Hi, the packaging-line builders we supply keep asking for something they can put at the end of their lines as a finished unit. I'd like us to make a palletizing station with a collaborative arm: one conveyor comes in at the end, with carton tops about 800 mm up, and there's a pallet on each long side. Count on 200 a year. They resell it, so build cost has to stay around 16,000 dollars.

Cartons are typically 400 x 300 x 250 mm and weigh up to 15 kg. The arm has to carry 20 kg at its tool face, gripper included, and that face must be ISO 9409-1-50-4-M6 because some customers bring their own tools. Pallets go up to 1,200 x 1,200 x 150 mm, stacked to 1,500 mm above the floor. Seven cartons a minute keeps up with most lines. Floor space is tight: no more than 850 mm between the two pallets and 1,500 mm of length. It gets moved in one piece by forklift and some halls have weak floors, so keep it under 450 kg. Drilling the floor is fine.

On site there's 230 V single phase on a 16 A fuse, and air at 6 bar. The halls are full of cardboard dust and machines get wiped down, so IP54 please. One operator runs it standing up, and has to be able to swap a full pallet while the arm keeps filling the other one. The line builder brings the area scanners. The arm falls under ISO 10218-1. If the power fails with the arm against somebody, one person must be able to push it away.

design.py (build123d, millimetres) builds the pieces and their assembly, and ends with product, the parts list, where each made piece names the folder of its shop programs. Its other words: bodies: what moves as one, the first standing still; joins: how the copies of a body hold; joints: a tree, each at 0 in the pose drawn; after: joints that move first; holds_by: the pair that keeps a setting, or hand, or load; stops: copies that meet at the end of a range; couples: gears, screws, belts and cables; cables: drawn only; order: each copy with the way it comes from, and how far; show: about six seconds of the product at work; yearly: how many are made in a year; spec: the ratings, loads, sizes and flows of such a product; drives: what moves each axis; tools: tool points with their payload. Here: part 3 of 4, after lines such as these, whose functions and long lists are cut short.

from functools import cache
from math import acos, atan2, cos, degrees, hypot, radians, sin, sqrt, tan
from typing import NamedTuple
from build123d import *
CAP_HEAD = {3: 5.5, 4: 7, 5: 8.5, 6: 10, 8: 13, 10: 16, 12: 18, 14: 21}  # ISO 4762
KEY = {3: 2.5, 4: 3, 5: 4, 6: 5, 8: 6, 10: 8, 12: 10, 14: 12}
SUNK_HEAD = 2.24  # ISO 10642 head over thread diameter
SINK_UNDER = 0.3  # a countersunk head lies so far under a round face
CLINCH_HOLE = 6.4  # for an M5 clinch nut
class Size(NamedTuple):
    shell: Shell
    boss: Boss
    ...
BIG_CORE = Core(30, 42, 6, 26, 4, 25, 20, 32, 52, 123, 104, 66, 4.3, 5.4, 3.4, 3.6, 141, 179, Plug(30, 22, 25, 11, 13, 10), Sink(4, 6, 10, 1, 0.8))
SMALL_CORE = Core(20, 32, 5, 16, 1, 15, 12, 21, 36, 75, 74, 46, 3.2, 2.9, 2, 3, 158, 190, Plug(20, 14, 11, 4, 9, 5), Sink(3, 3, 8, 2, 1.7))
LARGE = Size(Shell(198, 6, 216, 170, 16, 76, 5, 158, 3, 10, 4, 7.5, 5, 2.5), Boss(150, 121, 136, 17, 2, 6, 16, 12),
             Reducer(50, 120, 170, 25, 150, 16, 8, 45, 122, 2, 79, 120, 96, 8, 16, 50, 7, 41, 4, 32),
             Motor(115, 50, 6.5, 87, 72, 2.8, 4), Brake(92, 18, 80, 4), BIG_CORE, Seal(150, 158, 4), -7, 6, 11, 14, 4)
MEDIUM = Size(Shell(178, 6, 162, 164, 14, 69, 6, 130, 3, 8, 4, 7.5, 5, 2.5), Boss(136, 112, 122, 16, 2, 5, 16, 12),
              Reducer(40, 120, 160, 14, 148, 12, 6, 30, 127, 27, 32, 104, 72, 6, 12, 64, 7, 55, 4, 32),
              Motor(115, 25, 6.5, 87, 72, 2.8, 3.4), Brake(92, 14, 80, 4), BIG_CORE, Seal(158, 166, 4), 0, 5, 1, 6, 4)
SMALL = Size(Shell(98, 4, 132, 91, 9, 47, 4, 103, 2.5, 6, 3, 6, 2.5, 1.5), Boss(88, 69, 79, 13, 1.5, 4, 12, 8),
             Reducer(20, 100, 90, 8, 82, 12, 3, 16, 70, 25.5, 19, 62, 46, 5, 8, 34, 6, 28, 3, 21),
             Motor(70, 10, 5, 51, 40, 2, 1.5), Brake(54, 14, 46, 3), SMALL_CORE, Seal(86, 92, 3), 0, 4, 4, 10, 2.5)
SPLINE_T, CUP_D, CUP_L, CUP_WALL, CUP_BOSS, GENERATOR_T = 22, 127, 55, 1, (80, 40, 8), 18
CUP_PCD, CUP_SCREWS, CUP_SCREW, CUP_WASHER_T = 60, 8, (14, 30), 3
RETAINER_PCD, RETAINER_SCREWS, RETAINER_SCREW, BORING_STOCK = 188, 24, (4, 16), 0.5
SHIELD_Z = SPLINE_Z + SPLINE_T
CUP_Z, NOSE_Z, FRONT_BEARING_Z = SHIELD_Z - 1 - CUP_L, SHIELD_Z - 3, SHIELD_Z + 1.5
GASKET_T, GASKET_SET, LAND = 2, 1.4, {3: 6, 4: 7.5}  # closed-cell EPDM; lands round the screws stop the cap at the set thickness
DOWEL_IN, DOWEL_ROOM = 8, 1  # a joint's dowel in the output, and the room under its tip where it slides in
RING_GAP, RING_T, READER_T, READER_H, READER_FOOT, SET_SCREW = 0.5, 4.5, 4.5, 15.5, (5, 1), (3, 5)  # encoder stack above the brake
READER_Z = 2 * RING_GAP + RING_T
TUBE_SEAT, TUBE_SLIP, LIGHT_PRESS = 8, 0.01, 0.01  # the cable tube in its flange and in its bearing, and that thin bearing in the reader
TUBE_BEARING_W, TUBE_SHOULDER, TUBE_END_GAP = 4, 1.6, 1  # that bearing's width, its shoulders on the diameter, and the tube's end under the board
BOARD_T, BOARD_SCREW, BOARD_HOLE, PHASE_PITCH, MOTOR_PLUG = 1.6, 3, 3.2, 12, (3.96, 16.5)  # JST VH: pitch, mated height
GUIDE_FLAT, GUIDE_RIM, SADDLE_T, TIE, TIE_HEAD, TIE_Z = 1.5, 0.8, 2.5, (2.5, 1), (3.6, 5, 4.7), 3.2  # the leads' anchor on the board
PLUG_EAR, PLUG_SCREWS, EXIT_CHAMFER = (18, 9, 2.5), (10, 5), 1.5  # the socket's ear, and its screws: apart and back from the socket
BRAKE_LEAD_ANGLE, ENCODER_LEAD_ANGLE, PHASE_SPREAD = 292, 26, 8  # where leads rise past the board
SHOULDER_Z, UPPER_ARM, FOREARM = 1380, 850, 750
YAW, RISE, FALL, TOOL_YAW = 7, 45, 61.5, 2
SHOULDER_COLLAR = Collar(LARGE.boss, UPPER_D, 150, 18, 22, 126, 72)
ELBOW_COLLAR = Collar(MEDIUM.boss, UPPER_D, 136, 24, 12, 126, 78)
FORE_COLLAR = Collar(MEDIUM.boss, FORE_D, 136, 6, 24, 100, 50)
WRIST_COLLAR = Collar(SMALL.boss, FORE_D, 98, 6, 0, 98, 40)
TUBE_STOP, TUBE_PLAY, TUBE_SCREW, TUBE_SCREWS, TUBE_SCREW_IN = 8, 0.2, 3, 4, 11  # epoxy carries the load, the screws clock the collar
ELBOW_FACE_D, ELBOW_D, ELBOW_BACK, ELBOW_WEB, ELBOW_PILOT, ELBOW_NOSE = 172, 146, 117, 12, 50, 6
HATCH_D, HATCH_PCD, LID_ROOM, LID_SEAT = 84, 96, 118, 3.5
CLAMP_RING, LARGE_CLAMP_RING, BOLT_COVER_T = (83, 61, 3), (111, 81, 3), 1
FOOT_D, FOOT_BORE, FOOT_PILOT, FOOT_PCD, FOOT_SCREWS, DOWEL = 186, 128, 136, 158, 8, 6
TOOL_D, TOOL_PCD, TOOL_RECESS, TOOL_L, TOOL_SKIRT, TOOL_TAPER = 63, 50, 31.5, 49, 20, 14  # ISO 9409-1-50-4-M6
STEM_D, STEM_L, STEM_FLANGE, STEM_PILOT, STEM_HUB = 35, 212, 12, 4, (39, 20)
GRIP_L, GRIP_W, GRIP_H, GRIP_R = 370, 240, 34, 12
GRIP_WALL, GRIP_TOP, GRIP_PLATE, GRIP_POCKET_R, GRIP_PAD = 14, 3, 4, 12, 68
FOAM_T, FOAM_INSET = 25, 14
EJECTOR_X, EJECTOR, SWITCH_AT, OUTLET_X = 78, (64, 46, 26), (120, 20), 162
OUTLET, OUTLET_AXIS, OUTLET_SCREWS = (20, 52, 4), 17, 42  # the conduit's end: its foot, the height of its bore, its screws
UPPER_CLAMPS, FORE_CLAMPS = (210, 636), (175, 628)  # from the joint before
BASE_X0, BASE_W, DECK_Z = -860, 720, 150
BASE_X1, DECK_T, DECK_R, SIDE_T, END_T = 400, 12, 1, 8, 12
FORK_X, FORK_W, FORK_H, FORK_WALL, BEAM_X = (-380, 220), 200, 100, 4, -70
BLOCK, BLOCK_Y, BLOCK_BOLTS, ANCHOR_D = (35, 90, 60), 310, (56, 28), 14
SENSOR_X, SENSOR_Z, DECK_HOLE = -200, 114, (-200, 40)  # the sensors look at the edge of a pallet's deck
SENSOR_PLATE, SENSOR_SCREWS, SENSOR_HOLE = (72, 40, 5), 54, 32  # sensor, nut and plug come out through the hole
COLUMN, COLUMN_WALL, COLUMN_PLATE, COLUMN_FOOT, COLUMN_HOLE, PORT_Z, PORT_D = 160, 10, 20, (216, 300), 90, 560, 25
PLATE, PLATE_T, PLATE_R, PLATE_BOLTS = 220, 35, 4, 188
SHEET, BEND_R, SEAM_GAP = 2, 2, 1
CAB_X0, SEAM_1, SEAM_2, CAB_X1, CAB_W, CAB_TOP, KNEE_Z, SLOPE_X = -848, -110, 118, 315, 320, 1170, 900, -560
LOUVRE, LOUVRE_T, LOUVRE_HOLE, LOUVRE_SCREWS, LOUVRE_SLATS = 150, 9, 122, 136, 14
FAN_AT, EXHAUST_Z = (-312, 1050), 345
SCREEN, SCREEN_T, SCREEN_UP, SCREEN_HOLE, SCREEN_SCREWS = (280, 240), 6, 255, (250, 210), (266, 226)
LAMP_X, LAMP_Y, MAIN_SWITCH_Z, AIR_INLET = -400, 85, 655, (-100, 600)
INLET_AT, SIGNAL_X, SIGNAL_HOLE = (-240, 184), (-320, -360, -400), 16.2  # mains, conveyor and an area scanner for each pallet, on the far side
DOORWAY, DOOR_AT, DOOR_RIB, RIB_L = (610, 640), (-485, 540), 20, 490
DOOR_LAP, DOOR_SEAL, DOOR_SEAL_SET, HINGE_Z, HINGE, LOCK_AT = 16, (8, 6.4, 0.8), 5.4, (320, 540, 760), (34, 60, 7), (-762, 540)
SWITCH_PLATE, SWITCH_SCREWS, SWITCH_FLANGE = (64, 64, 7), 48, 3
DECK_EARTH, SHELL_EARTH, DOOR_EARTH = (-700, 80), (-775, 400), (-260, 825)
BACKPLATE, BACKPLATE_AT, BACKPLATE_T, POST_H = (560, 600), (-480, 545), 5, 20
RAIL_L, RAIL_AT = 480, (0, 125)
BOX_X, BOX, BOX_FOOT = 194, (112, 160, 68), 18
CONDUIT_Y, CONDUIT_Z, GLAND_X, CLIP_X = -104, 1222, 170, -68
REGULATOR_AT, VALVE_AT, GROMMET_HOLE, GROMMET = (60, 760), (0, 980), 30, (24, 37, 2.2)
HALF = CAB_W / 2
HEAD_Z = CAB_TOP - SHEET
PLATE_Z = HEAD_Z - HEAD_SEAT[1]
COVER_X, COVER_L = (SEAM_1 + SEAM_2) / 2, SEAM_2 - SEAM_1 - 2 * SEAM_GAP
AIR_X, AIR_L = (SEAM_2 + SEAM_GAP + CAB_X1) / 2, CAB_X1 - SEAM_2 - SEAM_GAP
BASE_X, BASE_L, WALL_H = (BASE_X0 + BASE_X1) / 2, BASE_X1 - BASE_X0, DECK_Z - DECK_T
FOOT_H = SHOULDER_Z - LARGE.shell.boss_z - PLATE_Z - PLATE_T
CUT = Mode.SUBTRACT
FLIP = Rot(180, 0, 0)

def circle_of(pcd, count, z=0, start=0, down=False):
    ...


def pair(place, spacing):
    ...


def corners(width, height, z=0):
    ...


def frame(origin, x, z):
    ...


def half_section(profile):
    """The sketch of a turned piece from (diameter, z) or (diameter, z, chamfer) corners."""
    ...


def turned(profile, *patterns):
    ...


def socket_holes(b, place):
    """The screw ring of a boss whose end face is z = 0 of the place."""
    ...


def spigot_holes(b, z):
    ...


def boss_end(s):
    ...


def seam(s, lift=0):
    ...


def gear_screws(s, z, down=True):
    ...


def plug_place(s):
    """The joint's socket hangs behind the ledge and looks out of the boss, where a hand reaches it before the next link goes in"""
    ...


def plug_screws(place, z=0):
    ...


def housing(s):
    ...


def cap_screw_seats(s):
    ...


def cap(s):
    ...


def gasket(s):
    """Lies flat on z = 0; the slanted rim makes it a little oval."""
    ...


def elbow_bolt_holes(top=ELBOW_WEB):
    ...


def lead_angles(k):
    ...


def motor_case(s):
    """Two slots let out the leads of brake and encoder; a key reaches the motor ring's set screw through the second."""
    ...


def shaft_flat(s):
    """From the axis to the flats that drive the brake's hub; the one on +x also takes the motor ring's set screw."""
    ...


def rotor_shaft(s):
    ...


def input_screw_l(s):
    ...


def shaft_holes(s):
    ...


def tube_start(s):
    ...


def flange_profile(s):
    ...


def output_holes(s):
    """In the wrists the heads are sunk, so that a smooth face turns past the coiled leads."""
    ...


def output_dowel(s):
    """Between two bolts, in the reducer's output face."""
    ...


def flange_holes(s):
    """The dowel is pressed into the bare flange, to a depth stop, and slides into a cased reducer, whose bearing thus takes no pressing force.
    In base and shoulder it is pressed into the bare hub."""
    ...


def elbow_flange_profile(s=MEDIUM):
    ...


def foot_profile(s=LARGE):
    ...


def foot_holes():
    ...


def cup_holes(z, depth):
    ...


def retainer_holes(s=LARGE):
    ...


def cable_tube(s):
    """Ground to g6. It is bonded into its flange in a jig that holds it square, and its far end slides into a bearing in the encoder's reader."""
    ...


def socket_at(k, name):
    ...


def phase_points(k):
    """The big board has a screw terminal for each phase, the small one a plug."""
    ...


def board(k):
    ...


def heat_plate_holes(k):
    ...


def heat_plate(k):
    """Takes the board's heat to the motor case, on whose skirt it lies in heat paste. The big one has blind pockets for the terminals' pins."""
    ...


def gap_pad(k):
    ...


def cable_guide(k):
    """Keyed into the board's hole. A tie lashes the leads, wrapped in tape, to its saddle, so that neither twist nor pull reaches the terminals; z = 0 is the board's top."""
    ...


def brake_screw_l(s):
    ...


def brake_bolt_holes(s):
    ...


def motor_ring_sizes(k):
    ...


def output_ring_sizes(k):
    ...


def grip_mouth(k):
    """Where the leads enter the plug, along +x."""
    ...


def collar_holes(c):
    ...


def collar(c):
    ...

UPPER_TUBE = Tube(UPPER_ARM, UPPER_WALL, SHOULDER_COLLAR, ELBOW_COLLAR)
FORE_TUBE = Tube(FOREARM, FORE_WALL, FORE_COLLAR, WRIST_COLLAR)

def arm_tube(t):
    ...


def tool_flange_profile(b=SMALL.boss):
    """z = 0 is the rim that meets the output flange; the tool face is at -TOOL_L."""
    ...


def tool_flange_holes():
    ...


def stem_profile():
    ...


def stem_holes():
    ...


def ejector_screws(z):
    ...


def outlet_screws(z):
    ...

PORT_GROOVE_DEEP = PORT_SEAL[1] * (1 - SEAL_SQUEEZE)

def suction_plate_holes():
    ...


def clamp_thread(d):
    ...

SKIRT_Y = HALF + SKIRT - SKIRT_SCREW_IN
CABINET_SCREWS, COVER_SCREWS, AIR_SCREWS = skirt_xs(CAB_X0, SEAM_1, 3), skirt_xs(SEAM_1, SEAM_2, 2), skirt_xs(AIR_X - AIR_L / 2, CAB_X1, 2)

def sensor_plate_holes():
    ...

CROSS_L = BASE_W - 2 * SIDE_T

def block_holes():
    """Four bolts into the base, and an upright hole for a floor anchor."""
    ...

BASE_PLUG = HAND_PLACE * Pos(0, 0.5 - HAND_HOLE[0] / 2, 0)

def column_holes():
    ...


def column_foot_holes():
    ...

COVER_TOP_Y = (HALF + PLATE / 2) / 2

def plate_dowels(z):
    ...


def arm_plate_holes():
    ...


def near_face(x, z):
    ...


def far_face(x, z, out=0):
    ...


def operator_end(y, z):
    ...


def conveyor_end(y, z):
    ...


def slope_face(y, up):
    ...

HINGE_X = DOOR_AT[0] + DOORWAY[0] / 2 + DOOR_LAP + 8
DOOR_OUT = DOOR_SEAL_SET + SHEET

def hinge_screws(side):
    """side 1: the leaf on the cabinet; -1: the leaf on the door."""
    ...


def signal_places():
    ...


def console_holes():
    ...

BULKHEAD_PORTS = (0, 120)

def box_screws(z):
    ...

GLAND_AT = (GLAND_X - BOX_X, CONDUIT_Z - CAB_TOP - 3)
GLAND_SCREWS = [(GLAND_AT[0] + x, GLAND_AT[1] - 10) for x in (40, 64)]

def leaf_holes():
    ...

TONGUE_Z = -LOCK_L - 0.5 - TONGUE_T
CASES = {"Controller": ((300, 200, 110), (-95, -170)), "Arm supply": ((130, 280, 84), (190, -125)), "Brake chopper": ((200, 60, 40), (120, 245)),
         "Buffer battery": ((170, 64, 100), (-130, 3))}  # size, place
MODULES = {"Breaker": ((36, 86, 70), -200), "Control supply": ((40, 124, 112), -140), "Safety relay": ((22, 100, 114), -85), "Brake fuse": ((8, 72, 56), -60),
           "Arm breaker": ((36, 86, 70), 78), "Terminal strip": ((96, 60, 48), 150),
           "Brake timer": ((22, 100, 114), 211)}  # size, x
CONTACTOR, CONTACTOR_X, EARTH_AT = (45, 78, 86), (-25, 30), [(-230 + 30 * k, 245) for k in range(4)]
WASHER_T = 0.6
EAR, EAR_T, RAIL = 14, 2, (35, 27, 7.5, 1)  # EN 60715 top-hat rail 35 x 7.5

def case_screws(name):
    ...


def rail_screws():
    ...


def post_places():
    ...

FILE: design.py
# ---------------------------------------------------------------- fasteners
def screw(profile, d, top, key):
    with BuildPart() as piece:
        revolve(half_section(profile), Axis.Z)
        with BuildSketch(Plane.XY.offset(top)):
            RegularPolygon(key / 2, 6, major_radius=False)
        extrude(amount=-0.4 * d, mode=CUT)
    return piece.part


def shank(d, length):
    return [(0, -length), (d, -length, min(0.12 * d, 0.6))]


def cap_screw(d, length):  # ISO 4762
    return screw([*shank(d, length), (d, 0), (CAP_HEAD[d], 0), (CAP_HEAD[d], d, d / 10), (0, d)], d, d, KEY[d])


def button_screw(d, length):  # ISO 7380
    head, high = {3: 5.7, 4: 7.6, 5: 9.5, 6: 10.5}[d], 0.55 * d
    return screw([*shank(d, length), (d, 0), (head, 0), (head, 0.15 * high), (0.85 * head, 0.55 * high), (0.5 * head, high), (0, high)], d, high, 0.6 * d)


def sunk_screw(d, length):  # ISO 10642
    return screw([*shank(d, length), (d, -(SUNK_HEAD - 1) * d / 2), (SUNK_HEAD * d, 0), (0, 0)], d, 0, 0.62 * d)


def make_nut():  # ISO 4032 M4
    with BuildPart() as piece:
        with BuildSketch():
            RegularPolygon(3.5, 6, major_radius=False)
            Circle(2, mode=CUT)
        extrude(amount=3.2)
    return piece.part


def make_clinch_nut():
    return turned([(5, -0.9), (CLINCH_HOLE, -0.9), (CLINCH_HOLE, 0), (8.7, 0), (8.7, 2), (5, 2)])


def set_screw(d, length):  # ISO 4026
    return screw([*shank(d, length), (d, 0), (0, 0)], d, 0, d / 2)


def dowel(length):  # ISO 2338
    return turned([(0, 0), (DOWEL, 0, 0.6), (DOWEL, length, 0.6), (0, length)])


# ---------------------------------------------------------------- the made pieces that come in sizes
def make_large_housing():
    return housing(LARGE)


def make_large_cap():
    return cap(LARGE)


def make_large_gasket():
    return gasket(LARGE)


def make_large_motor_case():
    return motor_case(LARGE)


def make_large_rotor_shaft():
    return rotor_shaft(LARGE)


def make_large_cable_tube():
    return cable_tube(LARGE)


def make_medium_housing():
    return housing(MEDIUM)


def make_medium_cap():
    return cap(MEDIUM)


def make_medium_gasket():
    return gasket(MEDIUM)


def make_medium_motor_case():
    return motor_case(MEDIUM)


def make_medium_rotor_shaft():
    return rotor_shaft(MEDIUM)


def make_medium_cable_tube():
    return cable_tube(MEDIUM)


def make_small_housing():
    return housing(SMALL)


def make_small_cap():
    return cap(SMALL)


def make_small_gasket():
    return gasket(SMALL)


def make_small_motor_case():
    return motor_case(SMALL)


def make_small_rotor_shaft():
    return rotor_shaft(SMALL)


def make_small_cable_tube():
    return cable_tube(SMALL)


def make_large_flange():
    return turned(flange_profile(LARGE), *flange_holes(LARGE), spigot_holes(LARGE.boss, -LARGE.lip))


def make_large_drive_board():
    return board(LARGE.core)


def make_large_heat_plate():
    return heat_plate(LARGE.core)

def make_large_gap_pad():
    return gap_pad(LARGE.core)


def make_large_cable_guide():
    return cable_guide(LARGE.core)


def make_small_flange():
    return turned(flange_profile(SMALL), *flange_holes(SMALL), spigot_holes(SMALL.boss, -SMALL.lip))


def make_small_drive_board():
    return board(SMALL.core)


def make_small_heat_plate():
    return heat_plate(SMALL.core)


def make_small_gap_pad():
    return gap_pad(SMALL.core)


def make_small_cable_guide():
    return cable_guide(SMALL.core)


def make_elbow_flange():
    return turned(elbow_flange_profile(), *flange_holes(MEDIUM))


def make_foot():
    return turned(foot_profile(), *foot_holes())


def make_shoulder_collar():
    return collar(SHOULDER_COLLAR)


def make_elbow_collar():
    return collar(ELBOW_COLLAR)


def make_forearm_collar():
    return collar(FORE_COLLAR)


def make_wrist_collar():
    return collar(WRIST_COLLAR)


def make_upper_arm_tube():
    return arm_tube(UPPER_TUBE)


def make_forearm_tube():
    return arm_tube(FORE_TUBE)


def make_tool_flange():
    return turned(tool_flange_profile(), *tool_flange_holes())


def make_stem():
    return turned(stem_profile(), *stem_holes())


# ---------------------------------------------------------------- where every copy stands, and the order in which it gets there
PLACES, BODIES, JOINS, ORDER, CABLES, FASTENERS = {}, {"frame": []}, [], [], [], {}
STANDARDS = {"Cap screw": "ISO4762", "Button screw": "ISO7380", "Countersunk screw": "ISO10642", "Set screw": "ISO4026"}


def put(piece, place, body="frame"):
    PLACES.setdefault(piece, []).append(place)
    BODIES.setdefault(body, []).append(f"{piece}-{len(PLACES[piece])}")
    return BODIES[body][-1]


def way(place, direction=(0, 0, 1)):
    return (place * Pos(direction)).position - place.position


def step(names, direction, travel):
    return {"put": [names] if isinstance(names, str) else list(names), "from": [round(v, 6) for v in direction], "travel": travel}


def detour(straight, *moves):
    """A step that goes on by further moves until it is outside."""
    return {"put": straight["put"], "path": [list(Vector(straight["from"]) * straight["travel"]), *map(list, moves)]}


def stretched(name):
    return {"put": [name], "in_place": "opened"}


def group(name, steps, direction, travel):
    return [{"group": name, "steps": steps}, step("@" + name, direction, travel)]


def screws(kind, d, length, places, body="frame"):
    """Puts a screw at each place; parallel ones go in in one step. All but those of the earth lugs and the louvres have a nylon locking patch."""
    FASTENERS[f"{kind} M{d}x{length}"] = {"bought": f"{STANDARDS[kind]} M{d}x{length}"}
    steps = []
    for place in places:
        new = step(put(f"{kind} M{d}x{length}", place, body), way(place), length + 2)
        if steps and steps[-1]["from"] == new["from"]:
            steps[-1]["put"] += new["put"]
        else:
            steps.append(new)
    return steps


def sideways(d, length, places, centre, body="frame"):
    """Cap screws under an overhang, which come in toward the centre of their pattern."""
    outward = lambda p: Vector((p.position - centre.position).X, (p.position - centre.position).Y).normalized() * 400
    return [detour({**screws("Cap screw", d, length, [p], body)[0], "travel": length + 15}, outward(p)) for p in places]


def seats(place, holes):
    """Where the heads bear in a pattern of holes."""
    return [place * p * Pos(0, 0, -(holes.counter[1] if holes.counter else SINK_UNDER if holes.sink else 0)) for p in holes.at]


def join(kind, first, *others):
    JOINS.extend([first, other, kind] for other in others)


X, Y, Z = Vector(1, 0, 0), Vector(0, 1, 0), Vector(0, 0, 1)
OUT, SIDE = X.rotate(Axis.Z, YAW), Y.rotate(Axis.Z, YAW)
ALONG_UPPER = OUT * cos(radians(RISE)) + Z * sin(radians(RISE))
ALONG_FORE = OUT * cos(radians(FALL)) - Z * sin(radians(FALL))
SHOULDER = Z * SHOULDER_Z + SIDE * LARGE.offset
ELBOW = SHOULDER + ALONG_UPPER * UPPER_ARM
FORE_ROOT = ELBOW - SIDE * (2 * MEDIUM.shell.boss_z + MEDIUM.lip)
WRIST_1 = FORE_ROOT + ALONG_FORE * FOREARM
WRIST_2 = WRIST_1 + SIDE * SMALL.offset
WRIST_3 = WRIST_2 + OUT * SMALL.offset


class Axle(NamedTuple):
    name: str
    size: Size
    label: str
    centre: Vector  # where the axis meets that of the boss
    axis: Vector  # toward the cap
    boss: Vector
    clock: Vector  # the x of the output side
    holder: str  # the body of the housing
    output: str

    place = property(lambda j: frame(j.centre - j.axis * j.size.shell.boss_z, j.boss, j.axis))
    out_place = property(lambda j: frame(j.place.position, j.clock, j.axis))


J1 = Axle("base", LARGE, "Large", Z * SHOULDER_Z, Z, SIDE, X, "turret", "frame")
J2 = Axle("shoulder", LARGE, "Large", SHOULDER, SIDE, ALONG_UPPER, -Z, "upper arm", "turret")
J3 = Axle("elbow", MEDIUM, "Medium", FORE_ROOT, -SIDE, ALONG_FORE, -ALONG_UPPER, "forearm", "upper arm")
J4 = Axle("wrist 1", SMALL, "Small", WRIST_1, -SIDE, -ALONG_FORE, OUT, "forearm", "first wrist")
J5 = Axle("wrist 2", SMALL, "Small", WRIST_2, -OUT, -SIDE, -Z, "first wrist", "second wrist")
J6 = Axle("wrist 3", SMALL, "Small", WRIST_3, Z, -OUT, X.rotate(Axis.Z, TOOL_YAW), "second wrist", "hand")
AXLES, PARTS = (J1, J2, J3, J4, J5, J6), {}


def set_screw_in(place, sizes, bears_on, body):
    """The set screw of an encoder ring, with its tip that far from the axis."""
    d, _, z = sizes
    return {**screws("Set screw", *SET_SCREW, [place * Pos(bears_on + SET_SCREW[1], 0, z + RING_T / 2) * Rot(0, 90, 0)], body)[0], "travel": d}


def build_unit(p, front, back):
    """A cased reducer: the steps on the bench, those before its ring of screws, and those that close the housing's mouth."""
    join("press", p["housing"], p["seal"])
    return [{"put": [p["reducer"], p["output"], p["reducer input"]]}, step(p["rotor shaft"], back, 20)], [], [step(p["seal"], front, 30)]


def build_cup_set(j, p, pin, spun):
    """The same three lists for the bare size 50 set. Flexspline, hub and crossed roller bearing go in as one, over the greased wave generator."""
    at, out, front, back, spins, boss_top = j.place, j.out_place, -j.axis, j.axis, j.name + " rotor", CUP_Z + CUP_BOSS[2]
    shield, retainer, hub = put("Front shield", at, j.holder), put("Bearing retainer", at, j.holder), put("Output hub", out, j.output)
    outer, inner = (put(f"Front bearing {side} ring", at * Pos(0, 0, FRONT_BEARING_Z), body) for side, body in (("outer", j.holder), ("inner", spins)))
    rollers = [put("Crossed roller outer ring", at, j.holder), put("Crossed roller inner ring", out, j.output)]
    seal = put("Shaft seal", spun * Pos(0, 0, NOSE_Z) * FLIP, spins)
    for kind, *pieces in (("glue", shield, outer), ("press", p["rotor shaft"], inner), ("press", p["reducer input"], seal), ("press", hub, pin), ("press", retainer, p["seal"])):
        join(kind, *pieces)
    bench = [{"put": [p["rotor shaft"]]}, *group(j.name + " shield", [{"put": [shield]}, step([outer, inner], back, 15)], front, 20),
             *group(j.name + " generator", [{"put": [p["reducer input"]]}, step(seal, back, 15)], front, 15)]
    output = [{"put": [hub]}, step(pin, front, 12), step(rollers, front, 30), step(p["output"], back, 10), step(put("Cup washer", out * Pos(0, 0, boss_top), j.output), back, CUP_L),
              *screws("Cap screw", *CUP_SCREW, [out * q for q in cup_holes(boss_top + CUP_WASHER_T, 0).at], j.output)]
    mouth = [*group(j.name + " output", output, front, SHIELD_Z + 10), *group(j.name + " retainer", [{"put": [retainer]}, step(p["seal"], front, 10)], front, 10),
             *screws("Cap screw", *RETAINER_SCREW, seats(at, retainer_holes()), j.holder)]
    return bench, [step(p["reducer"], front, SHIELD_Z + 10)], mouth


def fit_socket(piece, place, body):
    return [step(put(piece, place, body), way(place), 70), *screws("Button screw", 3, 8, plug_screws(place, PLUG_EAR[2]), body)]


def build_joint(j, flange):
    """The steps that build one joint. The drive is built on the bench and goes in by the mouth, the electronics from the cap's side.
    With the output ring's set screw slack, the flange draws off and the joint comes apart again; what is bonded stays in its seat."""
    s, g, k, at, out, front, back, spins = j.size, j.size.gear, j.size.core, j.place, j.out_place, -j.axis, j.axis, j.name + " rotor"
    shared, spun, on_brake = "Small" if s is SMALL else "Large", at * Rot(0, 0, ENCODER_LEAD_ANGLE), Pos(0, 0, s.brake_end)
    p = PARTS[j.name] = {name: put(f"{j.label} {name}", at, j.holder) for name in ("housing", "motor case", "stator", "reducer", "brake", "cap")}
    p |= {name: put(f"{j.label} {name}", spun, spins) for name in ("reducer input", "rotor shaft", "rotor", "brake disc")}
    p["output"], p["flange"], p["seal"] = put(f"{j.label} reducer output", out, j.output), put(flange, out, j.output), put(f"{j.label} seal", at * Pos(0, 0, s.front), j.holder)
    pin = put("Long dowel" if s is MEDIUM else "Dowel", out * output_dowel(s) * Pos(0, 0, DOWEL_IN) * FLIP, j.output)
    tube = put(f"{j.label} cable tube", out * Pos(0, 0, tube_start(s)), j.output)
    outer, inner = (put(f"{shared} bearing {side} ring", at * Pos(0, 0, s.bearing_z), body) for side, body in (("outer", j.holder), ("inner", spins)))
    steady = [put(f"{shared} tube bearing {side} ring", at * on_brake * Pos(0, 0, READER_Z + READER_T - TUBE_BEARING_W), body) for side, body in (("outer", j.holder), ("inner", j.output))]
    fast_place, slow_place = spun * on_brake, at * on_brake * Rot(0, 0, 180)
    fast, slow = put(f"{shared} motor encoder ring", fast_place, spins), put(f"{shared} output encoder ring", slow_place, j.output)
    reader, plate = put(f"{shared} encoder reader", at * on_brake, j.holder), put(f"{shared} heat plate", at * Pos(0, 0, s.skirt_end), j.holder)
    pad = put(f"{shared} gap pad", at * Pos(0, 0, s.board_z - (k.sink.pad_set + k.sink.pad_t) / 2), j.holder)
    drive = put(f"{shared} drive board", at * Pos(0, 0, s.board_z), j.holder)
    rubber = put(f"{j.label} gasket", at * seam(s, (GASKET_SET - GASKET_T) / 2).location, j.holder)
    for kind, *pieces in (("glue", p["motor case"], p["stator"]), ("glue", p["rotor shaft"], p["rotor"]), ("glue", tube, p["flange"]),
                          ("press", p["rotor shaft"], inner), ("press", reader, steady[0])):
        join(kind, *pieces)
    bench, spline, mouth = build_cup_set(j, p, pin, spun) if s is LARGE else build_unit(p, front, back)
    pinned = [{"put": [p["flange"]]}]
    if s is not LARGE:
        join("press", p["flange"], pin)
        pinned.append(step(pin, back, 25))
    gearing = [*bench, *screws("Cap screw", g.in_screw, input_screw_l(s), seats(spun, shaft_holes(s)[0]), spins), step(p["rotor"], back, s.shell.length / 2),
               step([outer, inner], back, s.shell.length / 2)]
    module = [{"put": [p["motor case"]]}, step(p["stator"], front, s.shell.length), *group(j.name + " gearing", gearing, front, s.shell.length),
              step([p["brake"], p["brake disc"]], back, 60), *screws("Cap screw", s.brake.screw, brake_screw_l(s), seats(at, brake_bolt_holes(s)), j.holder),
              step(fast, back, 30), set_screw_in(fast_place, motor_ring_sizes(k), shaft_flat(s), spins)]
    before = [{"put": [p["housing"]]}, *group(j.name + " drive", module, front, s.shell.length), *spline,
              *screws("Cap screw", g.screw, g.screw_l, [at * q for q in gear_screws(s, s.seat_z - g.flange_t)], j.holder),
              *mouth, *group(j.name + " flange", [*pinned, step(tube, back, 20)], front, s.shell.length + 20)]
    heads = seats(out, output_holes(s))
    if s is LARGE:
        t = LARGE_CLAMP_RING[2]
        before += [step(put("Large clamp ring", out * Pos(0, 0, s.exit_z - t), j.output), front, FOOT_H + 10), *screws("Cap screw", g.out_screw, 30, [q * Pos(0, 0, t) for q in heads], j.output)]
    if s is SMALL:
        before += screws("Cap screw", g.out_screw, 12, heads, j.output)
    if j is J2:
        cover = put("Bolt cover", out * Pos(0, 0, s.exit_z), j.output)
        join("glue", cover, p["flange"])
        before.append(step(cover, front, 25))
    lining = []
    if s is not SMALL:
        bush = put("Lead bush", at * Pos(0, 0, s.skirt_end + k.sink.plate_t), j.holder)
        join("glue", bush, plate)
        lining.append(step(bush, back, 70))
    after = [*group(j.name + " reader", [{"put": [reader]}, step(steady, back, 20)], back, 70), step(slow, back, 70),
             set_screw_in(slow_place, output_ring_sizes(k), (k.tube - TUBE_SLIP) / 2, j.output), step(plate, back, 70), *lining,
             *screws("Countersunk screw", 3, k.sink.screw_l, seats(at * Pos(0, 0, s.skirt_end), heat_plate_holes(k)[0]), j.holder), step(pad, back, 70), step(drive, back, 70),
             *screws("Cap screw", BOARD_SCREW, 25, [at * q for q in circle_of(k.board_pcd, 4, s.board_top, 45)], j.holder)]
    if j is not J6:
        guide, tie = (put(f"{shared} cable {name}", at * Pos(0, 0, s.board_top), j.holder) for name in ("guide", "tie"))
        join("glue", guide, drive)
        join("tie", tie, guide)
        after += [step(guide, back, 20), {"put": [tie], "in_place": "tied"}]
    if j is not J3:
        after += fit_socket(f"{shared} joint connector", at * plug_place(s), j.holder)
    return before, [*after, step(rubber, back, 80), step(p["cap"], back, 80),
                    *screws("Cap screw", s.shell.cap_screw, 16 if s.shell.cap_screw > 3 else 12, [at * q for q in cap_screw_seats(s)], j.holder)]


def close_socket(label, b, place, body):
    """The screw ring of a boss, and the band over it."""
    return [*screws("Countersunk screw", b.screw, b.screw_l, seats(Pos(), socket_holes(b, place)), body), stretched(put(f"{label} band", place, body))]


def close_boss(j):
    return close_socket(j.label, j.size.boss, j.place * boss_end(j.size), j.holder)


def add_joint(j, flange, direction, travel=40):
    before, after = build_joint(j, flange)
    ORDER.extend(group(j.name, before + after, direction, travel))


def clamp_place(j, distance):
    """A band clamp on the tube that leaves the joint's boss; its x looks to the outer side of the arm."""
    return frame(j.centre + j.boss * distance, j.boss.cross(SIDE), j.boss)


def build_tube(j, t, names, clamps):
    first = j.place * boss_end(j.size)
    last = first * Pos(0, 0, t.length + 2 * TUBE_STOP) * FLIP
    tube = put(names[0], first * Pos(0, 0, TUBE_STOP), j.holder)
    steps = [{"put": [tube]}]
    for distance, side in zip(clamps, (-1, 1)):
        place = clamp_place(j, distance)
        clamp = put(names[3], place, j.holder)
        join("clamp", clamp, tube)
        steps += [step(clamp, j.boss * side, 120), step(put("Conduit holder", place * clamp_thread(t.d).at[0], j.holder), way(place, X), 15)]
    for name, c, place in ((names[1], t.first, first), (names[2], t.last, last)):
        fitting = put(name, place, j.holder)
        join("glue", fitting, tube)
        steps += [step(fitting, -way(place), c.length), *screws("Countersunk screw", TUBE_SCREW, 10, seats(place, collar_holes(c)[1]), j.holder)]
    return steps


def weld_up(name, pieces):
    """Welds pieces, given as (copy, the way it comes from, those it is welded to), into a group."""
    for copy, _, others in pieces:
        join("weld", copy, *others)
    return {"group": name, "steps": [{"put": [pieces[0][0]]}, *[step(copy, direction, 30) for copy, direction, _ in pieces[1:]]]}


COLUMN_PLACE = Pos(0, 0, DECK_Z + COLUMN_PLATE)
DOOR_SHEET = frame((0, HALF + DOOR_OUT, 0), X, -Y)
EARTHS = {"deck": Pos(*DECK_EARTH, DECK_Z), "shell": frame((SHELL_EARTH[0], -HALF + SHEET + POST_H, SHELL_EARTH[1]), -X, Y), "door": DOOR_SHEET * Pos(*DOOR_EARTH, SHEET + POST_H)}


def earth_point(place, body="frame"):
    """One lug under a screw of its own, on a washer that bites into bare metal."""
    return [step(put("Lock washer", place, body), way(place), 10), step(put("Earth lug", place * Pos(0, 0, WASHER_T), body), way(place), 10),
            *screws("Button screw", 5, 8, [place * Pos(0, 0, WASHER_T + 1)], body)]


def build_base():
    deck = put("Deck", Pos(0, 0, WALL_H))
    across = [put(name, frame((x, CROSS_L / 2, WALL_H - FORK_H / 2), X, -Y)) for name, x in (("Fork tube", FORK_X[0]), ("Fork tube", FORK_X[1]), ("Cross beam", BEAM_X))]
    end_places = [frame((BASE_X0 + END_T, 0, 0), -Y, -X), frame((BASE_X1 - END_T, 0, 0), Y, X)]
    ends = [put("Base end", place) for place in end_places]
    sides = [put("Base side", frame((0, y, 0), X, -Y)) for y in (-CROSS_L / 2, BASE_W / 2)]
    ORDER.extend([weld_up("base", [(deck, Z, []), *[(name, -Z, [deck]) for name in across + ends], *[(name, -Z, [deck, *across, *ends]) for name in sides]]), {"put": ["@base"]}])
    for end in end_places:
        for side in (-1, 1):
            place = end * Pos(side * BLOCK_Y, BLOCK[2] / 2, END_T)
            ORDER.extend([step(put("Anchor block", place), way(place), 20), *screws("Cap screw", 10, 45, seats(place, block_holes()[0]))])
    for side in (-1, 1):  # the lens lies just under the plate's face, and a nut behind locks it
        place = frame((SENSOR_X, side * BASE_W / 2, SENSOR_Z), X, Y * side)
        steps = [{"put": [put("Sensor plate", place)]}, step(put("Pallet sensor", place * Pos(0, 0, SENSOR_PLATE[2] - 0.5)), -Y * side, 10), step(put("Sensor nut", place), -Y * side, 60)]
        ORDER.extend([*group(f"pallet sensor {'far' if side > 0 else 'near'}", steps, Y * side, 60), *screws("Countersunk screw", 5, 12, seats(place, sensor_plate_holes()[0]))])
    foot, tube, head = put("Column foot", Pos(0, 0, DECK_Z)), put("Column", COLUMN_PLACE), put("Column head", Pos(0, 0, HEAD_Z - COLUMN_PLATE))
    pins = [put("Dowel", p) for p in plate_dowels(PLATE_Z - 8)]
    join("press", head, *pins)
    ORDER.extend([weld_up("column", [(foot, Z, []), (tube, Z, [foot]), (head, Z, [tube])]), step("@column", Z, 30), step(pins, Z, 12),
                  *screws("Cap screw", 10, 30, seats(Pos(0, 0, DECK_Z), column_foot_holes()[0])), *earth_point(EARTHS["deck"])])
    for piece, place, wall in (("Deck bush", Pos(*DECK_HOLE, DECK_Z), deck), ("Cable bush", COLUMN_PLACE * column_holes()[0].at[0], tube)):
        bush = put(piece, place)
        join("glue", bush, wall)
        ORDER.append(step(bush, way(place), 20))
    ORDER.extend(fit_socket("Large joint connector", COLUMN_PLACE * BASE_PLUG, "frame"))


def panel_mount(piece, place, body="frame", nut="Panel nut"):
    return [step(put(piece, place, body), way(place), 60), step(put(nut, place * Pos(0, 0, -SHEET), body), -way(place), 50)]


def by_the_door(straight, place):
    """A step inside the control cabinet, whose copies come in through the doorway."""
    return detour(straight, Vector(BACKPLATE_AT[0] - place.position.X, 0, BACKPLATE_AT[1] - place.position.Z), Y * (CAB_W + 100))


def from_inside(places, d, length, body="frame"):
    return screws("Button screw", d, length, [p * Pos(0, 0, -SHEET) * FLIP for p in places], body)


def skirt_screws(xs):
    return screws("Button screw", 6, 12, [Pos(x, y, DECK_Z + SHEET) for x in xs for y in (-SKIRT_Y, SKIRT_Y)])


PANEL = frame((BACKPLATE_AT[0], -HALF + SHEET + POST_H + BACKPLATE_T, BACKPLATE_AT[1]), -X, Y)


def build_backplate():
    plate, rail = put("Backplate", PANEL * Pos(0, 0, -BACKPLATE_T)), put("Rail", PANEL * Pos(*RAIL_AT))
    steps = [{"put": [plate]}, step(rail, Y, 20), *screws("Button screw", 5, 6, [PANEL * p * Pos(0, 0, RAIL[3]) for p in rail_screws()])]
    row = sorted([*[(x, name) for name, (_, x) in MODULES.items()], *[(x, "Contactor") for x in CONTACTOR_X]], reverse=True)
    for x, name in row:
        module = put(name, PANEL * Pos(RAIL_AT[0] + x, RAIL_AT[1]))
        join("clamp", module, rail)
        steps.append(step(module, X, RAIL_L))
    for name, (_, place) in CASES.items():
        steps += [step(put(name, PANEL * Pos(*place)), Y, 20), *screws("Button screw", 5, 8, [PANEL * p * Pos(0, 0, EAR_T) for p in case_screws(name)])]
    for at in EARTH_AT:
        steps += earth_point(PANEL * Pos(*at))
    return [*group("backplate", steps, Y, CAB_W + 50), *screws("Button screw", 5, 12, [PANEL * p for p in post_places()]), *earth_point(EARTHS["shell"])]


def build_cabinet():
    near, far, console = put("Near side", Pos()), put("Far side", Pos()), put("Console", Pos())
    wall = frame((SEAM_1 - SEAM_GAP - SHEET, 0, 0), Y, X)
    bulkhead = put("Bulkhead", wall)
    posts = [put("Weld post", PANEL * p * Pos(0, 0, -BACKPLATE_T - POST_H)) for p in post_places()] + [put("Weld post", EARTHS["shell"] * Pos(0, 0, -POST_H))]
    shell = weld_up("cabinet", [(near, Y, []), *[(post, Y, [near]) for post in posts], (console, Y, [near]), (bulkhead, Y, [near, console]), (far, Y, [console, bulkhead])])
    nuts = [put("Clinch nut", p * Pos(0, 0, -SHEET) * FLIP) for p in hinge_screws(1)]
    join("press", far, *nuts)
    shell["steps"][-1:] = group("far side", [{"put": [far]}, step(nuts, -Y, 10)], Y, 30)
    shell["steps"] += [step(put("Grommet", wall * Pos(y, PORT_Z, SHEET)), X, 15) for y in BULKHEAD_PORTS]
    ORDER.extend([shell, step("@cabinet", -X, 60), *skirt_screws(CABINET_SCREWS)])
    for name, place, spacing, screw in (("Filter fan", near_face(*FAN_AT), (LOUVRE_SCREWS,) * 2, (3, 8)), ("Exhaust filter", operator_end(0, EXHAUST_Z), (LOUVRE_SCREWS,) * 2, (3, 8)),
                                        ("Touch screen", slope_face(0, SCREEN_UP), SCREEN_SCREWS, (4, 6))):
        fixing, = from_inside([place * p for p in corners(*spacing)], *screw)
        ORDER.extend([step(put(name, place), way(place), 70), by_the_door({**fixing, "travel": 60}, place)])
    *buttons, stop, near_lamp, far_lamp, switch = console_holes()
    for piece, place in [*[("Push button", p) for p in buttons], ("Emergency stop", stop), ("Mains inlet", far_face(*INLET_AT)), *[("Signal socket", p) for p in signal_places()],
                         ("Lamp base", near_lamp), ("Lamp base", far_lamp)]:
        head, nut = panel_mount(piece, place, nut="Socket nut" if piece == "Signal socket" else "Panel nut")
        head["put"] += [put("Lamp dome", place)] if piece == "Lamp base" else []
        ORDER.extend([head, by_the_door(nut, place)])
    handle, block = panel_mount("Main switch handle", switch, nut="Main switch block")
    fixing, = from_inside([switch * p for p in corners(SWITCH_SCREWS, SWITCH_SCREWS, -SWITCH_FLANGE)], 4, 10)
    ORDER.extend([handle, by_the_door(block, switch), by_the_door({**fixing, "travel": 80}, switch), *build_backplate()])


def build_door():
    sheet, lock = DOOR_SHEET, far_face(*LOCK_AT, DOOR_OUT)
    door, seal, post = put("Door", sheet, "door"), put("Door seal", sheet * Pos(0, 0, SHEET), "door"), put("Weld post", EARTHS["door"] * Pos(0, 0, -POST_H), "door")
    ribs = [put("Door rib", sheet * Pos(*DOOR_AT, SHEET + DOOR_RIB / 2) * Rot(0, 0, 90 * k) * Pos(-(RIB_L + DOOR_RIB) / 2, -RIB_L / 2) * Rot(0, 90, 0), "door") for k in range(4)]
    leaf = weld_up("door", [(door, Y, []), *[(rib, -Y, [door, ribs[k - 1]]) for k, rib in enumerate(ribs)], (post, -Y, [door])])
    join("glue", seal, door)
    barrel, nut = panel_mount("Lock housing", lock, "door")
    barrel["put"].append(put("Lock spindle", lock, "lock"))
    hinges = [far_face(HINGE_X, z) for z in HINGE_Z]
    steps = [*leaf["steps"], step(seal, -Y, 10), *earth_point(EARTHS["door"], "door"), barrel, nut,
             step(put("Lock tongue", lock, "lock"), -Y, 10), *screws("Button screw", 5, 10, [lock * Pos(0, 0, TONGUE_Z) * FLIP], "lock"),
             *[step([put("Hinge leaf", place), put("Hinge flap", place, "door")], Y, 20) for place in hinges], *from_inside(hinge_screws(-1), 5, 8, "door")]
    ORDER.extend([{"group": "door", "steps": steps}, {"put": ["@door"], "path": [[40, 0, 0], [0, 60, 0]]},
                  *screws("Cap screw", 5, 10, [seat for place in hinges for seat in seats(place, leaf_holes())])])


def build_air_cabinet():
    hood = put("Air hood", Pos())
    sides = [put("Air side", Pos(AIR_X, 0, 0) * Rot(0, 0, turn)) for turn in (0, 180)]
    shell = weld_up("air cabinet", [(hood, Z, []), (sides[0], -Y, [hood]), (sides[1], Y, [hood])])
    steps = shell["steps"] + panel_mount("Air inlet", conveyor_end(*AIR_INLET))
    # the regulator hangs outside, where its gauge is read and its bowl drained
    regulator, valves = conveyor_end(*REGULATOR_AT), conveyor_end(*VALVE_AT)
    steps += [step(put("Filter regulator", regulator), X, 30), *from_inside(pair(regulator, 34), 5, 10),
              step(put("Valve block", valves * Pos(0, 0, -SHEET) * Rot(0, 180, 0)), -X, 30), *screws("Button screw", 5, 10, pair(valves, 34))]
    top = Pos(BOX_X, 0, CAB_TOP)
    box, face = put("Hose box", top), frame((BOX_X, -BOX[1] / 2 + SHEET, CAB_TOP), X, -Y)
    front, back = put("Box front", face), put("Box back", face * Pos(0, 0, -BOX[1] + SHEET))
    outlet = weld_up("hose box", [(box, Z, []), (front, -Y, [box]), (back, Y, [box])])
    outlet["steps"] += [step(put("Conduit elbow", face * Pos(*GLAND_AT, SHEET)), -Y, 10), *screws("Button screw", 4, 12, [face * Pos(*p, SHEET + 4) for p in GLAND_SCREWS]),
                        step([put("Nut M4", face * Pos(*p, 0) * FLIP) for p in GLAND_SCREWS], Y, 12)]
    bush = put("Hose bush", top)
    join("glue", bush, hood)
    steps += [step(bush, Z, 15), outlet, step("@hose box", Z, 20), *screws("Button screw", 4, 10, [top * p for p in box_screws(SHEET)]),
              step([put("Nut M4", top * p * FLIP) for p in box_screws(-SHEET)], -Z, 12)]
    ORDER.extend([*group("air cabinet", steps, X, 60), *skirt_screws(AIR_SCREWS)])
    for turn, side in ((0, -1), (180, 1)):
        ORDER.append(step(put("Column cover", Pos(COVER_X, 0, 0) * Rot(0, 0, turn)), Y * side, 80))
    ORDER.extend([*skirt_screws(COVER_SCREWS), *screws("Button screw", 6, 12, [Pos(x, y, CAB_TOP) for x in COVER_SCREWS for y in (-COVER_TOP_Y, COVER_TOP_Y)])])


TOOL_RIM = J6.out_place * Pos(0, 0, -SMALL.lip)
TOOL_FACE = TOOL_RIM * Pos(0, 0, -TOOL_L)
GRIPPER = TOOL_FACE * Pos(0, 0, -STEM_L)
ARM_PLATE = Pos(0, 0, PLATE_Z)
CLIP = Pos(CLIP_X, CONDUIT_Y + 2, PLATE_Z + PLATE_T)


def build_arm():
    """Each link is held a hand's length off its boss, plugged in there, and then pushed home over the coiled spare lead."""
    before, after = build_joint(J1, "Foot")
    plate, pin = put("Arm plate", ARM_PLATE), put("Dowel", Pos(FOOT_PCD / 2, 0, PLATE_Z + PLATE_T - 8))
    join("press", pin, plate)
    mount = [*group("arm plate", [{"put": [plate]}, step(pin, Z, 12)], -Z, 20), *screws("Cap screw", 10, 40, seats(ARM_PLATE, arm_plate_holes()[1]))]
    ORDER.extend([*group("base joint", before + after + mount, Z, 30), *sideways(12, 40, seats(ARM_PLATE, arm_plate_holes()[0]), ARM_PLATE), step(put("Conduit clip", CLIP), Z, 15)])
    add_joint(J2, "Large flange", SIDE)
    ORDER.extend(close_boss(J1))
    before, after = build_joint(J3, "Elbow flange")
    bell = frame(ELBOW - SIDE * MEDIUM.shell.boss_z, -ALONG_UPPER, SIDE)
    hatch, body = bell * Pos(0, 0, ELBOW_BACK), J2.holder
    web = bell * Pos(0, 0, ELBOW_WEB)
    before += [step(put("Elbow", bell, body), SIDE, 40), step(put("Clamp ring", web, body), SIDE, ELBOW_BACK),
               *screws("Cap screw", MEDIUM.gear.out_screw, 30, seats(web, elbow_bolt_holes(CLAMP_RING[2])), body),
               step(put("Lid gasket", hatch * Pos(0, 0, (GASKET_SET - GASKET_T) / 2), body), SIDE, 10), step(put("Elbow lid", hatch, body), SIDE, 20),
               *screws("Button screw", 4, 10, [hatch * p for p in circle_of(HATCH_PCD, 3, LID_SEAT, 60)], body)]
    upper = build_tube(J2, UPPER_TUBE, ("Upper arm tube", "Shoulder collar", "Elbow collar", "Upper arm clamp"), UPPER_CLAMPS)
    after += [*group("upper arm tube", upper, -J2.boss, 30), *close_socket("Medium", MEDIUM.boss, bell * boss_end(MEDIUM), body)]
    ORDER.extend([*group("elbow and upper arm", before + after, J2.boss, 30), *close_boss(J2)])
    fore = build_tube(J3, FORE_TUBE, ("Forearm tube", "Forearm collar", "Wrist collar", "Forearm clamp"), FORE_CLAMPS)
    ORDER.extend([*group("forearm tube", fore, J3.boss, 30), *close_boss(J3)])
    for j in (J4, J5, J6):
        add_joint(j, "Small flange", -j.boss, 25)
        ORDER.extend(close_boss(j))

def build_gripper(body="hand"):
    flange, stem, pin = put("Tool flange", TOOL_RIM, body), put("Stem", TOOL_FACE, body), put("Dowel", TOOL_FACE * Pos(TOOL_PCD / 2, 0, -9), body)
    join("press", pin, stem)
    ORDER.extend([step(flange, -Z, 25), *close_socket("Small", SMALL.boss, TOOL_RIM, body)])
    below = GRIPPER * Pos(0, 0, -GRIP_H - GRIP_PLATE)
    chamber, plate, foam = put("Gripper chamber", GRIPPER, body), put("Suction plate", below, body), put("Foam pad", below * Pos(0, 0, -FOAM_T), body)
    lower_pin, outlet = put("Dowel", GRIPPER * Pos(TOOL_PCD / 2, 0, -8), body), GRIPPER * Pos(OUTLET_X, 0, 0)
    join("glue", foam, plate)
    join("press", lower_pin, chamber)
    steps = [{"put": [chamber]}, step(put("Gripper gasket", GRIPPER * Pos(0, 0, -GRIP_H + (GASKET_SET - GASKET_T) / 2), body), -Z, 10), step(plate, -Z, 10),
             *screws("Countersunk screw", 4, 10, seats(below, suction_plate_holes()[0]), body), step(foam, -Z, 10), step(lower_pin, Z, 12),
             step(stem, Z, 10), step(pin, Z, 12), *sideways(6, 20, [GRIPPER * p for p in circle_of(TOOL_PCD, 4, STEM_FLANGE, 45)], GRIPPER, body),
             step(put("Ejector seal", GRIPPER * Pos(EJECTOR_X, 0, -PORT_GROOVE_DEEP / 2), body), Z, 10),
             step(put("Ejector", GRIPPER * Pos(EJECTOR_X, 0, 0), body), Z, 10), *screws("Cap screw", 4, 25, [GRIPPER * p for p in ejector_screws(20)], body),
             step([put("Vacuum switch", GRIPPER * Pos(*SWITCH_AT), body), put("Conduit end", outlet, body)], Z, 10),
             *screws("Button screw", 4, 10, [outlet * p for p in outlet_screws(OUTLET[2])], body)]
    ORDER.extend([*group("gripper", steps, -Z, 20), *sideways(6, 20, [TOOL_FACE * p for p in circle_of(TOOL_PCD, 4, -STEM_FLANGE, 45, down=True)], TOOL_FACE, body)])


for build in (build_base, build_cabinet, build_door, build_arm, build_air_cabinet, build_gripper):
    build()


# ---------------------------------------------------------------- cables
def run(body, place, *points):
    """Points of a cable's way, each a position and a direction in the place's coordinates."""
    return [(body, (place * Pos(p)).position, way(place, Vector(d).normalized())) for p, d in points]


def backward(points):
    return [(body, p, -d) for body, p, d in points[::-1]]


def cable(d, finish, points):
    CABLES.append({"d": d, "finish": finish, "through": [[body, [round(v, 2) for v in p], [round(v, 4) for v in w]] for body, p, w in points]})


def arch(a, b, rise):
    """Up from a, over and down onto b, which may lie a little higher."""
    across = Vector(b.X - a.X, b.Y - a.Y)
    r, ahead = min(rise, across.length / 2), across.normalized()
    fall = acos(max(b.Z - a.Z, 0) / r)
    crown = [Vector(p.X, p.Y, a.Z + r) + ahead * shift for p, shift in ((a, r), (b, -r * sin(fall)))]
    return [(a, Z), *[(p, across) for p in crown[:1 + ((crown[1] - crown[0]).length > 1)]], (b, ahead * cos(fall) - Z * sin(fall))]


def curve(body, place, points, first, last, pitch):
    """A smooth way through those points, with its directions at both ends."""
    line = Spline(*points, tangents=(first, last), tangent_scalars=(1, 1))
    count = round(line.length / pitch)
    return run(body, place, *[(line @ (k / count), line % (k / count)) for k in range(count + 1)])


def beside(points, offset):
    """The way of a lead that lies so far off the middle of a bundle, and is not wound round it."""
    moved = []
    for (_, _, before), (body, p, ahead) in zip(points[:1] + points, points):
        offset = offset - (before + ahead) * (offset.dot(ahead) / (1 + before.dot(ahead)))
        moved.append((body, p + offset, ahead))
    return moved


def on_board(s, name):
    return socket_at(s.core, name) + Z * s.board_top


def lane(k, kind):
    """The bus lies in the middle, with a 48 V core on each side."""
    return {"plus": 1, "bus": 0, "minus": -1}[kind] * ((k.power + k.bus) / 2 + 0.3)


def terminal(s, kind, side):
    """Where a cable comes to the board or leaves it; the elbow feeds the wrist through its fuse."""
    if kind == "bus":
        return on_board(s, "bus " + side)
    if (s, kind, side) == (MEDIUM, "plus", "out"):
        return on_board(s, "fused")
    return on_board(s, kind) + X * (s.core.power / 2 + 0.2) * (1 if side == "out" else -1)


def annulus(s):
    """The middle of the gap between motor case and housing."""
    return (s.case_d / 2 + s.shell.d / 2 - s.shell.wall) / 2


def to_socket(j, kind, side):
    """From the board, down beside the motor case, to the back of the socket in the boss."""
    s, k = j.size, j.size.core
    x, y = annulus(s), lane(k, kind)
    return run(j.holder, j.place, *arch(terminal(s, kind, side), Vector(x, y, s.board_top), 3.05 * max(k.power, k.bus)), ((x, y, plug_place(s).position.Z + k.plug.width), -Z))


COLOURS = {"plus": "red rubber", "minus": "black rubber", "bus": "violet rubber"}
STRANDS = (("bus", 0), ("plus", 135), ("plus", 225), ("minus", 45), ("minus", 315))  # a harness: each lead and its angle round the bus
# the loose coil in a boss, from the middle to the plug: angle from the cap's side, radius, height over the socket's ear
COILS = {BIG_CORE: ((152, 5, 13.5), (151, 16.5, 7.5), (163, 27.5, 7), (178, 34.5, 6.5), (208, 37.5, 6.5), (224, 35, 7), (290, 28, 9), (0, 23, 10.5), (55, 28, 9.5), (110, 40, 6.5),
                    (170, 47.5, 6), (230, 47.5, 6), (285, 48, 6)),
         SMALL_CORE: ((0, 3, 10.5), (0, 10, 7.5), (-10, 17.5, 7.5), (-27, 22.5, 7.5), (-60, 26, 8), (-120, 26, 8), (-180, 26, 8), (-240, 26, 8), (-300, 26, 7), (-355, 27, 1), (-405, 31, -1),
                      (-438, 28, -1))}


def coil(j):
    """The spare lead in a joint's boss. It winds and unwinds as the next joint turns, and drawn out it lets a hand reach the plug."""
    s, k = j.size, j.size.core
    middle = Vector(0, s.shell.boss_z - plug_place(s).position.Z)
    turns = [middle + Vector(r * sin(radians(a)), r * cos(radians(a)), z) for a, r, z in COILS[k]]
    return curve(j.holder, j.place * plug_place(s), [middle + Z * (s.boss.reach + s.lip + s.exit_z - s.pad_x), *turns, grip_mouth(k)], -Z, X, 1.7 * k.bundle)


def harness(j, side, k, start, onward):
    """Five loose leads in a PTFE braid, from the terminals of a joint's board, down at start, and on to the cord grip of a plug."""
    s = j.size
    for kind, angle in STRANDS:
        d, offset = (k.bus, Vector()) if kind == "bus" else (k.flex, X.rotate(Axis.Z, angle) * (k.bus + k.flex) / 2)
        lug = terminal(s, kind, side) + Y * offset.Y * 0.7
        over = arch(Vector(lug.X, lug.Y, start.Z), start + offset, 3.05 * d)
        cable(d, COLOURS[kind], run(j.holder, j.place, *[(lug, Z)] * (start.Z > lug.Z), *over) + beside(onward, way(j.place, offset)))


def tail(j, side, onward):
    """The harness that twists: from the tie on the board, loose through the cable tube and on into the next link."""
    harness(j, side, j.size.core, Z * (j.size.board_top + TIE_Z + TIE[0] / 2), onward)


def wire_joint(j):
    s, k, top = j.size, j.size.core, j.size.board_top
    polar = lambda r, angle, z: Vector(r, 0, z).rotate(Axis.Z, angle)
    for angle, point in zip(lead_angles(k), phase_points(k)):
        over = top + (0 if k is BIG_CORE else MOTOR_PLUG[1])
        cable(s.motor.lead, "orange rubber", run(j.holder, j.place, (polar(s.lead_r, angle, s.stack_end + s.motor.overhang), Z),
                                                 *arch(polar(s.lead_r, angle, over), point + Z * over, 3.05 * s.motor.lead), *[(point + Z * top, -Z)] * (over > top)))
    for name, angle, r, z in (("brake", BRAKE_LEAD_ANGLE, s.brake.d / 2, s.brake_end - 5), ("encoder", ENCODER_LEAD_ANGLE, k.board_pcd / 2 + 3.5, s.brake_end + READER_Z + 1)):
        out = max(r + 6.5, k.board_d / 2 - 2.5)
        level = [(polar(x, angle, z), polar(1, angle, 0)) for x in (r, out - 6.5)[:1 + (out > r + 10)]]
        cable(2, "black rubber", run(j.holder, j.place, *level, (polar(out, angle, z + 6.5), Z), *arch(polar(out, angle, top + 0.5), on_board(s, name), 9)))


def front_of(name, x=0, y=0, copy=0):
    """A terminal on the front of a unit on the backplate."""
    if name in CASES:
        (_, _, depth), at = CASES[name]
    else:
        (_, _, depth), along = MODULES.get(name) or (CONTACTOR, CONTACTOR_X[copy])
        at = (RAIL_AT[0] + along, RAIL_AT[1])
    return (PANEL * Pos(at[0] + x, at[1] + y, depth)).position


def leaving(point, loom):
    """Out of a terminal and up to the plane of the loom, which lies in front of the units."""
    return [("frame", point, Y), ("frame", Vector(point.X, loom - 25, point.Z), Y)]


def link(d, finish, a, b, loom=45):
    across = Vector(b.X - a.X, 0, b.Z - a.Z).normalized()
    half = min(25, hypot(b.X - a.X, b.Z - a.Z) / 2)
    crown = [("frame", Vector(p.X, loom - 25 + half, p.Z) + across * half * k, across) for p, k in ((a, 1), (b, -1))]
    cable(d, finish, [*leaving(a, loom), *crown[:1 + (half == 25)], *backward(leaving(b, loom))])


def feed(d, finish, a, place, depth, loom=75):
    """From a terminal on the backplate to the back of a unit in the cabinet's skin."""
    cable(d, finish, [*leaving(a, loom), *run("frame", place, ((0, 0, -depth - 35), Z), ((0, 0, -depth), Z))])


def wire_cabinet():
    *buttons, stop, near_lamp, far_lamp, switch = console_holes()
    tail, strip = Pos(0, -14, WASHER_T + 1), lambda k: front_of("Terminal strip", 40 - 10 * k, 10)
    to_door, earth, to_deck, to_shell = [(PANEL * Pos(*at) * tail).position for at in EARTH_AT]
    inlet = far_face(*INLET_AT)
    cable(8, "black rubber", [*run("frame", inlet, ((0, 0, -22), -Z)), ("frame", Vector(INLET_AT[0] - 60, 90, INLET_AT[1] + 20), -X), *run("frame", switch, ((-10, 0, -130), Z), ((-10, 0, -62), Z))])
    feed(4, "green rubber", earth, inlet * Pos(6, 0, 0), 22)
    link(4, "green rubber", to_shell, (EARTHS["shell"] * tail).position)
    cable(4, "green rubber", [*leaving(to_deck, 75), ("frame", Vector(to_deck.X - 15, 75, to_deck.Z - 25), -X - Z), *run("frame", EARTHS["deck"] * tail, ((0, 0, 35), -Z), ((0, 0, 0), -Z))])
    cable(4, "green rubber", [*leaving(to_door, 45), *run("frame", Pos(), ((-210, 60, 700), -Z), ((-230, 85, 420), (-0.6, 0.8, 0))),
                              *run("door", EARTHS["door"] * tail, ((0, -40, 25), Y), ((0, 0, 0), -Z))])
    feed(8, "black rubber", front_of("Breaker", 0, 15), switch * Pos(10, 0, 0), 62, 110)
    for a, b, d, finish in ((front_of("Breaker", 8, -15), front_of("Arm supply", 30, 120), 7, "black rubber"), (front_of("Breaker", -8, -15), front_of("Control supply", 0, -25), 5, "black rubber"),
                            (front_of("Arm supply", -30, 120), front_of("Arm breaker", 0, -15), 7, "red rubber"), (front_of("Arm breaker", 0, 15), front_of("Contactor", 0, -14, 1), 5.5, "red rubber"),
                            (front_of("Contactor", 0, 14, 1), front_of("Contactor", 0, 14, 0), 5.5, "red rubber"), (front_of("Arm supply", -10, 120), front_of("Brake chopper", -65, 0), 4.2, "black rubber"),
                            (front_of("Safety relay", -6, -10), front_of("Controller", 20, 85), 4, "yellow rubber"), (front_of("Controller", 40, 85), front_of("Safety relay", -6, 10), 4, "yellow rubber"),
                            (front_of("Control supply", 8, 10), front_of("Arm supply", -50, 105), 4, "black rubber"), (front_of("Controller", 135, 60), front_of("Arm supply", -50, 60), 3, "grey rubber"),
                            (front_of("Buffer battery", 20, -15), front_of("Brake fuse", 0, -14), 3, "orange rubber"),
                            (front_of("Brake fuse", 0, 14), front_of("Contactor", -12, 6, 1), 3, "orange rubber"), (front_of("Contactor", 0, 6, 1), front_of("Contactor", 12, 6, 0), 3, "orange rubber"),
                            (front_of("Contactor", 12, -14, 0), front_of("Brake chopper", -85, 0), 4.2, "red rubber"), (front_of("Control supply", 8, 25), front_of("Buffer battery", 60, 15), 4, "blue rubber"),
                            (front_of("Buffer battery", -60, 15), front_of("Controller", -120, 85), 4, "blue rubber"),
                            (front_of("Control supply", -8, 25), front_of("Safety relay", 0, 20), 3, "blue rubber"), (front_of("Safety relay", 0, 0), front_of("Contactor", -12, 0, 0), 3, "yellow rubber"),
                            (front_of("Safety relay", 0, -20), front_of("Contactor", 12, 0, 1), 3, "yellow rubber"), (front_of("Controller", 120, 85), front_of("Terminal strip", 0, -10), 7, "grey rubber")):
        link(d, finish, a, b)
    conveyor, *scanners = signal_places()
    feed(4, "yellow rubber", front_of("Safety relay", 6, 10), stop, 47)
    for x, scanner in zip((-20, 10), scanners):
        feed(5, "yellow rubber", front_of("Controller", x, -85), scanner, 19)
    for x, brake_line in ((-6, front_of("Brake fuse", 0, 14)), (6, front_of("Contactor", 0, 0, 0))):  # the brake timer bridges both contacts
        link(3, "orange rubber", brake_line, front_of("Brake timer", x, -20))
    mirrors = [front_of("Brake fuse", 0, 14), *[front_of("Contactor", x, 14, copy) for copy in (0, 1) for x in (-12, 12)], front_of("Brake timer", 0, 10)]
    for a, b in zip(mirrors[::2], mirrors[1::2]):  # the timer's supply, through a mirror contact of each contactor
        link(3, "orange rubber", a, b)
    feed(3, "orange rubber", front_of("Brake timer", 0, 20), buttons[-1], 40, 85)
    feed(5, "grey rubber", front_of("Controller", -60, -85), conveyor, 19)
    feed(5, "grey rubber", front_of("Controller", 90, 85), slope_face(0, SCREEN_UP), 42, 100)
    for k, (place, depth) in enumerate([*[(p, 40) for p in buttons], (near_lamp, 20), (far_lamp, 20)]):
        feed(3, "grey rubber", strip(k), place, depth, 25)
    link(3, "grey rubber", strip(6), (near_face(*FAN_AT) * Pos(0, 0, -50)).position)
    hole = Vector(*DECK_HOLE, DECK_Z)
    for side in (-1, 1):
        cable(4, "grey rubber", [*leaving(front_of("Controller", -110 + 8 * side, -85), 55), ("frame", hole + Y * 5 * side + Z * 30, -Z), ("frame", hole + Y * 5 * side - Z * DECK_T, -Z),
                                 ("frame", Vector(SENSOR_X, hole.Y + 45 * side, SENSOR_Z), Y * side), ("frame", Vector(SENSOR_X + 50, side * 190, 30), Y * side),  # slack to draw the sensor out
                                 ("frame", Vector(SENSOR_X, side * (BASE_W / 2 + SENSOR_PLATE[2] - 55.5), SENSOR_Z), Y * side)])
